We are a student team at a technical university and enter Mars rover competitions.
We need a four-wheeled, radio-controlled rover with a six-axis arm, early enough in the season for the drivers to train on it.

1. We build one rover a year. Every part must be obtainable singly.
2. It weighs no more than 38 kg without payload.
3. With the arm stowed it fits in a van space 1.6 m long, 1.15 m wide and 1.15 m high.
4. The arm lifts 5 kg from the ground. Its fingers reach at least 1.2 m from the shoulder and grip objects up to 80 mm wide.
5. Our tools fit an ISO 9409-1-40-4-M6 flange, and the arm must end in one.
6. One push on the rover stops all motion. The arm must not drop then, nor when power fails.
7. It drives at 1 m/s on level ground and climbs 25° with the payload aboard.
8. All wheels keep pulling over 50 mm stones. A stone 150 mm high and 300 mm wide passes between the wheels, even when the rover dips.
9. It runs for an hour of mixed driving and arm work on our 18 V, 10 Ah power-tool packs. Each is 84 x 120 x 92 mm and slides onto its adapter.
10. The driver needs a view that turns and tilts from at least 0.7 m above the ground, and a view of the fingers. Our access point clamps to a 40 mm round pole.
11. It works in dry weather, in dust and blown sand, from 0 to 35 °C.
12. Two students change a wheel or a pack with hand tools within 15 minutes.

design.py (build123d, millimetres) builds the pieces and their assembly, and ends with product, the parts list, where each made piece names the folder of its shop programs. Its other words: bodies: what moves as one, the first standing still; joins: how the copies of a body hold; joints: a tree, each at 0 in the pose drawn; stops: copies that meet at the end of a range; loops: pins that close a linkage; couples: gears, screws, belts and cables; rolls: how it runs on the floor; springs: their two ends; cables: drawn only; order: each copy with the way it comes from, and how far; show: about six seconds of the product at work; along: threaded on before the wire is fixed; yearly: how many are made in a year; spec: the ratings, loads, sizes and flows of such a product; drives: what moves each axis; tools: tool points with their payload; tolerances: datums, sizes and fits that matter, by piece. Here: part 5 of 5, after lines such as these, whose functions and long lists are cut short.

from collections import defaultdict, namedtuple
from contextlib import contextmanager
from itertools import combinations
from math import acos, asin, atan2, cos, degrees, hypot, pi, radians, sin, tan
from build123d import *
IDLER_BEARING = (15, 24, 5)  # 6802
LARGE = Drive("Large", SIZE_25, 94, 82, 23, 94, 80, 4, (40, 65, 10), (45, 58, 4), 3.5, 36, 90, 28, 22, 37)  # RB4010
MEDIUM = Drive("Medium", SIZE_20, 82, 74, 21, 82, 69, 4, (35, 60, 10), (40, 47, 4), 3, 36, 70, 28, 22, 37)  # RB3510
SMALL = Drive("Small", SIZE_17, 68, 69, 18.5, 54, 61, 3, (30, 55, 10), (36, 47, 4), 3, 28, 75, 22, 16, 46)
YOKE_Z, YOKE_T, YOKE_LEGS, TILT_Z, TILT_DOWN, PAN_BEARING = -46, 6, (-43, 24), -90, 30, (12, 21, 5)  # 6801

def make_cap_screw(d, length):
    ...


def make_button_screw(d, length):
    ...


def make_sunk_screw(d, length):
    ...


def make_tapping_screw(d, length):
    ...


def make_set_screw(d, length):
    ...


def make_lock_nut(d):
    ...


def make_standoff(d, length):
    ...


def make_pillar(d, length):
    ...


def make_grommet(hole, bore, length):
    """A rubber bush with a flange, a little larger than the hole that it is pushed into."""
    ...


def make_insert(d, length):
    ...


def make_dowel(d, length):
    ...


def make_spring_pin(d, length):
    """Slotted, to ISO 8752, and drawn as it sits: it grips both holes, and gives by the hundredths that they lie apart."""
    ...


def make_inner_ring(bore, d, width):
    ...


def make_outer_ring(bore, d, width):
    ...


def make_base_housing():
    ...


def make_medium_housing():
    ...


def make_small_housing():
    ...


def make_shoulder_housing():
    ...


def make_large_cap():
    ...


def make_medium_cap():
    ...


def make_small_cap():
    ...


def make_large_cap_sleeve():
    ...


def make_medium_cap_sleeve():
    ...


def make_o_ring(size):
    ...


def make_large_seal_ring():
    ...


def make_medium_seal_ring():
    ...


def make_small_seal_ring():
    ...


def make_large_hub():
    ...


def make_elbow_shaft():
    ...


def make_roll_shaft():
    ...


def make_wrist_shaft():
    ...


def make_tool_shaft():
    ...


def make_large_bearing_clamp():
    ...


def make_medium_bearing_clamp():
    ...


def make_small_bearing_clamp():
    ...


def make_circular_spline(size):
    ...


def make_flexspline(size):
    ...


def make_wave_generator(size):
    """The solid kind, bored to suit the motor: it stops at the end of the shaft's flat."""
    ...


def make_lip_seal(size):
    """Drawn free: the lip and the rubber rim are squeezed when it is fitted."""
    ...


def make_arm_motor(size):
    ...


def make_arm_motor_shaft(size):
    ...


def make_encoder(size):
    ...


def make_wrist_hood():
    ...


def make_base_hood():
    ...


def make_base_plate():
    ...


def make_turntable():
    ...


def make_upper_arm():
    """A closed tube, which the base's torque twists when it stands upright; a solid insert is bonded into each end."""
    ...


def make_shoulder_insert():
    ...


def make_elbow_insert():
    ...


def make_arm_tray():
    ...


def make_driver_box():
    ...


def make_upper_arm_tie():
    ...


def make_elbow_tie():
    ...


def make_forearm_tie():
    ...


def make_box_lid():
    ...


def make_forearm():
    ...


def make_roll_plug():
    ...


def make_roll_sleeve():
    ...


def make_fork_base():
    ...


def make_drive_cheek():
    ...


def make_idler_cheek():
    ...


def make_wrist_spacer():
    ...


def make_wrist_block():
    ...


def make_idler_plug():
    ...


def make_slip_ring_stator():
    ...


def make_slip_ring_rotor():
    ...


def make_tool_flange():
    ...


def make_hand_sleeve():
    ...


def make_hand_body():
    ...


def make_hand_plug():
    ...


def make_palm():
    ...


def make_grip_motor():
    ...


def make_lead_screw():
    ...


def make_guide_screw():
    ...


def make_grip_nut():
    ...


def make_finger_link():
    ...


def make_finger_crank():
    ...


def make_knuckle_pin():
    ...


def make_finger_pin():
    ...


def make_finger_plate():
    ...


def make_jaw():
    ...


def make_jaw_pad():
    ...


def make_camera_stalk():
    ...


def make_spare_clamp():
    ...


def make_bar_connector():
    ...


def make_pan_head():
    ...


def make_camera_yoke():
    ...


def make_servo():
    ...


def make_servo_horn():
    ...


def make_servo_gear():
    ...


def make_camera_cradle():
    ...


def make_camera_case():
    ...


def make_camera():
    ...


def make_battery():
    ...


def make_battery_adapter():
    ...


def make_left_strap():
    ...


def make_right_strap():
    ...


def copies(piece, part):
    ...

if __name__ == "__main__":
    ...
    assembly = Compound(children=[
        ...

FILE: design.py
        *copies("Spare clamp", make_spare_clamp()),  # Spare clamp
        *copies("Pan head", make_pan_head()),  # Pan head
        *copies("Camera yoke", make_camera_yoke()),  # Camera yoke
        *copies("Pan bearing inner ring", make_inner_ring(*PAN_BEARING)),  # Pan bearing inner ring
        *copies("Pan bearing outer ring", make_outer_ring(*PAN_BEARING)),  # Pan bearing outer ring
        *copies("Servo", make_servo()),  # Servo
        *copies("Servo horn", make_servo_horn()),  # Servo horn
        *copies("Servo gear", make_servo_gear()),  # Servo gear
        *copies("Camera cradle", make_camera_cradle()),  # Camera cradle
        *copies("Mast camera case", make_camera_case()),  # Mast camera case
        *copies("Camera", make_camera()),  # Camera
        *copies("Bar connector", make_bar_connector()),  # Bar connector
        *copies("Base housing", make_base_housing()),  # Base housing
        *copies("Large output bearing inner ring", make_inner_ring(*LARGE.bearing)),  # Large output bearing inner ring
        *copies("Large output bearing outer ring", make_outer_ring(*LARGE.bearing)),  # Large output bearing outer ring
        *copies("Large seal ring", make_large_seal_ring()),  # Large seal ring
        *copies("Large lip seal", make_lip_seal(LARGE)),  # Large lip seal
        *copies("Large hub", make_large_hub()),  # Large hub
        *copies("Large flexspline", make_flexspline(LARGE)),  # Large flexspline
        *copies("Large circular spline", make_circular_spline(LARGE)),  # Large circular spline
        *copies("Large cap", make_large_cap()),  # Large cap
        *copies("Large bearing clamp", make_large_bearing_clamp()),  # Large bearing clamp
        *copies("Large cap sleeve", make_large_cap_sleeve()),  # Large cap sleeve
        *copies("Large O-ring", make_o_ring(LARGE)),  # Large O-ring
        *copies("Main motor", make_arm_motor(LARGE)),  # Main motor
        *copies("Main motor shaft", make_arm_motor_shaft(LARGE)),  # Main motor shaft
        *copies("Main motor encoder", make_encoder(LARGE)),  # Main motor encoder
        *copies("Large wave generator", make_wave_generator(LARGE)),  # Large wave generator
        *copies("Base hood", make_base_hood()),  # Base hood
        *copies("Base plate", make_base_plate()),  # Base plate
        *copies("Turntable", make_turntable()),  # Turntable
        *copies("Shoulder housing", make_shoulder_housing()),  # Shoulder housing
        *copies("Upper arm", make_upper_arm()),  # Upper arm
        *copies("Shoulder insert", make_shoulder_insert()),  # Shoulder insert
        *copies("Elbow insert", make_elbow_insert()),  # Elbow insert
        *copies("Medium housing", make_medium_housing()),  # Medium housing
        *copies("Medium output bearing inner ring", make_inner_ring(*MEDIUM.bearing)),  # Medium output bearing inner ring
        *copies("Medium output bearing outer ring", make_outer_ring(*MEDIUM.bearing)),  # Medium output bearing outer ring
        *copies("Medium seal ring", make_medium_seal_ring()),  # Medium seal ring
        *copies("Medium lip seal", make_lip_seal(MEDIUM)),  # Medium lip seal
        *copies("Elbow shaft", make_elbow_shaft()),  # Elbow shaft
        *copies("Medium flexspline", make_flexspline(MEDIUM)),  # Medium flexspline
        *copies("Medium circular spline", make_circular_spline(MEDIUM)),  # Medium circular spline
        *copies("Medium cap", make_medium_cap()),  # Medium cap
        *copies("Medium bearing clamp", make_medium_bearing_clamp()),  # Medium bearing clamp
        *copies("Medium cap sleeve", make_medium_cap_sleeve()),  # Medium cap sleeve
        *copies("Medium O-ring", make_o_ring(MEDIUM)),  # Medium O-ring
        *copies("Elbow motor", make_arm_motor(MEDIUM)),  # Elbow motor
        *copies("Elbow motor shaft", make_arm_motor_shaft(MEDIUM)),  # Elbow motor shaft
        *copies("Elbow motor encoder", make_encoder(MEDIUM)),  # Elbow motor encoder
        *copies("Medium wave generator", make_wave_generator(MEDIUM)),  # Medium wave generator
        *copies("Arm tray", make_arm_tray()),  # Arm tray
        *copies("Driver box", make_driver_box()),  # Driver box
        *copies("Box lid", make_box_lid()),  # Box lid
        *copies("Small housing", make_small_housing()),  # Small housing
        *copies("Small output bearing inner ring", make_inner_ring(*SMALL.bearing)),  # Small output bearing inner ring
        *copies("Small output bearing outer ring", make_outer_ring(*SMALL.bearing)),  # Small output bearing outer ring
        *copies("Small seal ring", make_small_seal_ring()),  # Small seal ring
        *copies("Small lip seal", make_lip_seal(SMALL)),  # Small lip seal
        *copies("Roll shaft", make_roll_shaft()),  # Roll shaft
        *copies("Small flexspline", make_flexspline(SMALL)),  # Small flexspline
        *copies("Small circular spline", make_circular_spline(SMALL)),  # Small circular spline
        *copies("Small cap", make_small_cap()),  # Small cap
        *copies("Small bearing clamp", make_small_bearing_clamp()),  # Small bearing clamp
        *copies("Small O-ring", make_o_ring(SMALL)),  # Small O-ring
        *copies("Roll motor", make_arm_motor(SMALL)),  # Roll motor
        *copies("Roll motor shaft", make_arm_motor_shaft(SMALL)),  # Roll motor shaft
        *copies("Roll motor encoder", make_encoder(SMALL)),  # Roll motor encoder
        *copies("Small wave generator", make_wave_generator(SMALL)),  # Small wave generator
        *copies("Forearm", make_forearm()),  # Forearm
        *copies("Roll sleeve", make_roll_sleeve()),  # Roll sleeve
        *copies("Roll plug", make_roll_plug()),  # Roll plug
        *copies("Fork base", make_fork_base()),  # Fork base
        *copies("Wrist shaft", make_wrist_shaft()),  # Wrist shaft
        *copies("Wrist motor", make_arm_motor(MEDIUM)),  # Wrist motor
        *copies("Wrist motor shaft", make_arm_motor_shaft(MEDIUM)),  # Wrist motor shaft
        *copies("Wrist motor encoder", make_encoder(MEDIUM)),  # Wrist motor encoder
        *copies("Wrist hood", make_wrist_hood()),  # Wrist hood
        *copies("Wrist spacer", make_wrist_spacer()),  # Wrist spacer
        *copies("Drive cheek", make_drive_cheek()),  # Drive cheek
        *copies("Wrist block", make_wrist_block()),  # Wrist block
        *copies("Idler plug", make_idler_plug()),  # Idler plug
        *copies("Tool shaft", make_tool_shaft()),  # Tool shaft
        *copies("Idler cheek", make_idler_cheek()),  # Idler cheek
        *copies("Idler bearing inner ring", make_inner_ring(*IDLER_BEARING)),  # Idler bearing inner ring
        *copies("Idler bearing outer ring", make_outer_ring(*IDLER_BEARING)),  # Idler bearing outer ring
        *copies("Slip ring stator", make_slip_ring_stator()),  # Slip ring stator
        *copies("Slip ring rotor", make_slip_ring_rotor()),  # Slip ring rotor
        *copies("Tool flange", make_tool_flange()),  # Tool flange
        *copies("Hand sleeve", make_hand_sleeve()),  # Hand sleeve
        *copies("Hand body", make_hand_body()),  # Hand body
        *copies("Hand plug", make_hand_plug()),  # Hand plug
        *copies("Palm", make_palm()),  # Palm
        *copies("Grip motor", make_grip_motor()),  # Grip motor
        *copies("Lead screw", make_lead_screw()),  # Lead screw
        *copies("Grip nut", make_grip_nut()),  # Grip nut
        *copies("Guide screw", make_guide_screw()),  # Guide screw
        *copies("Jaw", make_jaw()),  # Jaw
        *copies("Jaw pad", make_jaw_pad()),  # Jaw pad
        *copies("Finger plate", make_finger_plate()),  # Finger plate
        *copies("Finger pin", make_finger_pin()),  # Finger pin
        *copies("Finger crank", make_finger_crank()),  # Finger crank
        *copies("Knuckle pin", make_knuckle_pin()),  # Knuckle pin
        *copies("Finger link", make_finger_link()),  # Finger link
        *copies("Camera stalk", make_camera_stalk()),  # Camera stalk
        *copies("Hand camera case", make_camera_case()),  # Hand camera case
        *copies("Upper arm tie", make_upper_arm_tie()),  # Upper arm tie
        *copies("Elbow tie", make_elbow_tie()),  # Elbow tie
        *copies("Forearm tie", make_forearm_tie()),  # Forearm tie
        *copies("Battery", make_battery()),  # Battery
        *copies("Battery adapter", make_battery_adapter()),  # Battery adapter
        *copies("Left strap", make_left_strap()),  # Left strap
        *copies("Right strap", make_right_strap()),  # Right strap
        *copies("Button screw M3x8", make_button_screw(3, 8)),  # Button screw M3x8
        *copies("Button screw M3x12", make_button_screw(3, 12)),  # Button screw M3x12
        *copies("Button screw M4x6", make_button_screw(4, 6)),  # Button screw M4x6
        *copies("Button screw M4x8", make_button_screw(4, 8)),  # Button screw M4x8
        *copies("Button screw M4x10", make_button_screw(4, 10)),  # Button screw M4x10
        *copies("Button screw M4x16", make_button_screw(4, 16)),  # Button screw M4x16
        *copies("Button screw M4x25", make_button_screw(4, 25)),  # Button screw M4x25
        *copies("Button screw M5x10", make_button_screw(5, 10)),  # Button screw M5x10
        *copies("Button screw M5x12", make_button_screw(5, 12)),  # Button screw M5x12

        *copies("Button screw M5x16", make_button_screw(5, 16)),  # Button screw M5x16
        *copies("Button screw M5x20", make_button_screw(5, 20)),  # Button screw M5x20
        *copies("Button screw M6x16", make_button_screw(6, 16)),  # Button screw M6x16
        *copies("Cap screw M3x6", make_cap_screw(3, 6)),  # Cap screw M3x6
        *copies("Cap screw M3x8", make_cap_screw(3, 8)),  # Cap screw M3x8
        *copies("Cap screw M3x10", make_cap_screw(3, 10)),  # Cap screw M3x10
        *copies("Cap screw M3x12", make_cap_screw(3, 12)),  # Cap screw M3x12
        *copies("Cap screw M3x16", make_cap_screw(3, 16)),  # Cap screw M3x16
        *copies("Cap screw M3x40", make_cap_screw(3, 40)),  # Cap screw M3x40
        *copies("Cap screw M3x45", make_cap_screw(3, 45)),  # Cap screw M3x45
        *copies("Cap screw M4x12", make_cap_screw(4, 12)),  # Cap screw M4x12
        *copies("Cap screw M4x16", make_cap_screw(4, 16)),  # Cap screw M4x16
        *copies("Cap screw M4x20", make_cap_screw(4, 20)),  # Cap screw M4x20
        *copies("Cap screw M4x25", make_cap_screw(4, 25)),  # Cap screw M4x25
        *copies("Cap screw M4x30", make_cap_screw(4, 30)),  # Cap screw M4x30
        *copies("Cap screw M4x40", make_cap_screw(4, 40)),  # Cap screw M4x40
        *copies("Cap screw M4x45", make_cap_screw(4, 45)),  # Cap screw M4x45
        *copies("Cap screw M4x50", make_cap_screw(4, 50)),  # Cap screw M4x50
        *copies("Cap screw M4x55", make_cap_screw(4, 55)),  # Cap screw M4x55
        *copies("Cap screw M4x75", make_cap_screw(4, 75)),  # Cap screw M4x75
        *copies("Cap screw M5x12", make_cap_screw(5, 12)),  # Cap screw M5x12
        *copies("Cap screw M5x16", make_cap_screw(5, 16)),  # Cap screw M5x16
        *copies("Cap screw M5x20", make_cap_screw(5, 20)),  # Cap screw M5x20
        *copies("Cap screw M5x75", make_cap_screw(5, 75)),  # Cap screw M5x75
        *copies("Cap screw M6x16", make_cap_screw(6, 16)),  # Cap screw M6x16
        *copies("Cap screw M6x20", make_cap_screw(6, 20)),  # Cap screw M6x20
        *copies("Cap screw M6x25", make_cap_screw(6, 25)),  # Cap screw M6x25
        *copies("Cap screw M6x40", make_cap_screw(6, 40)),  # Cap screw M6x40
        *copies("Dowel 4x10", make_dowel(4, 10)),  # Dowel 4x10
        *copies("Dowel 5x16", make_dowel(5, 16)),  # Dowel 5x16
        *copies("Dowel 5x24", make_dowel(5, 24)),  # Dowel 5x24
        *copies("Dowel 5x35", make_dowel(5, 35)),  # Dowel 5x35
        *copies("Dowel 6x12", make_dowel(6, 12)),  # Dowel 6x12
        *copies("Grommet 38x30x10", make_grommet(38, 30, 10)),  # Grommet 38x30x10
        *copies("Insert M3x6", make_insert(3, 6)),  # Insert M3x6
        *copies("Insert M4x6", make_insert(4, 6)),  # Insert M4x6
        *copies("Insert M5x8", make_insert(5, 8)),  # Insert M5x8
        *copies("Lock nut M4", make_lock_nut(4)),  # Lock nut M4
        *copies("Lock nut M5", make_lock_nut(5)),  # Lock nut M5
        *copies("Lock nut M6", make_lock_nut(6)),  # Lock nut M6
        *copies("Pillar M3x10", make_pillar(3, 10)),  # Pillar M3x10
        *copies("Pillar M4x35", make_pillar(4, 35)),  # Pillar M4x35
        *copies("Set screw M4x6", make_set_screw(4, 6)),  # Set screw M4x6
        *copies("Set screw M4x8", make_set_screw(4, 8)),  # Set screw M4x8
        *copies("Set screw M4x12", make_set_screw(4, 12)),  # Set screw M4x12
        *copies("Spring pin 3x14", make_spring_pin(3, 14)),  # Spring pin 3x14
        *copies("Spring pin 4x14", make_spring_pin(4, 14)),  # Spring pin 4x14
        *copies("Spring pin 5x16", make_spring_pin(5, 16)),  # Spring pin 5x16
        *copies("Spring pin 5x30", make_spring_pin(5, 30)),  # Spring pin 5x30
        *copies("Standoff M3x20", make_standoff(3, 20)),  # Standoff M3x20
        *copies("Sunk screw M3x8", make_sunk_screw(3, 8)),  # Sunk screw M3x8
        *copies("Sunk screw M3x10", make_sunk_screw(3, 10)),  # Sunk screw M3x10
        *copies("Sunk screw M3x12", make_sunk_screw(3, 12)),  # Sunk screw M3x12
        *copies("Sunk screw M4x10", make_sunk_screw(4, 10)),  # Sunk screw M4x10
        *copies("Sunk screw M4x14", make_sunk_screw(4, 14)),  # Sunk screw M4x14
        *copies("Sunk screw M4x16", make_sunk_screw(4, 16)),  # Sunk screw M4x16
        *copies("Sunk screw M4x25", make_sunk_screw(4, 25)),  # Sunk screw M4x25
        *copies("Sunk screw M4x35", make_sunk_screw(4, 35)),  # Sunk screw M4x35
        *copies("Sunk screw M5x25", make_sunk_screw(5, 25)),  # Sunk screw M5x25
        *copies("Sunk screw M5x30", make_sunk_screw(5, 30)),  # Sunk screw M5x30
        *copies("Tapping screw 2.2x6.5", make_tapping_screw(2.2, 6.5)),  # Tapping screw 2.2x6.5
        *copies("Tapping screw 2.9x6.5", make_tapping_screw(2.9, 6.5)),  # Tapping screw 2.9x6.5
        *copies("Tapping screw 2.9x9.5", make_tapping_screw(2.9, 9.5)),  # Tapping screw 2.9x9.5
        *copies("Tapping screw 2.9x13", make_tapping_screw(2.9, 13)),  # Tapping screw 2.9x13
    ])
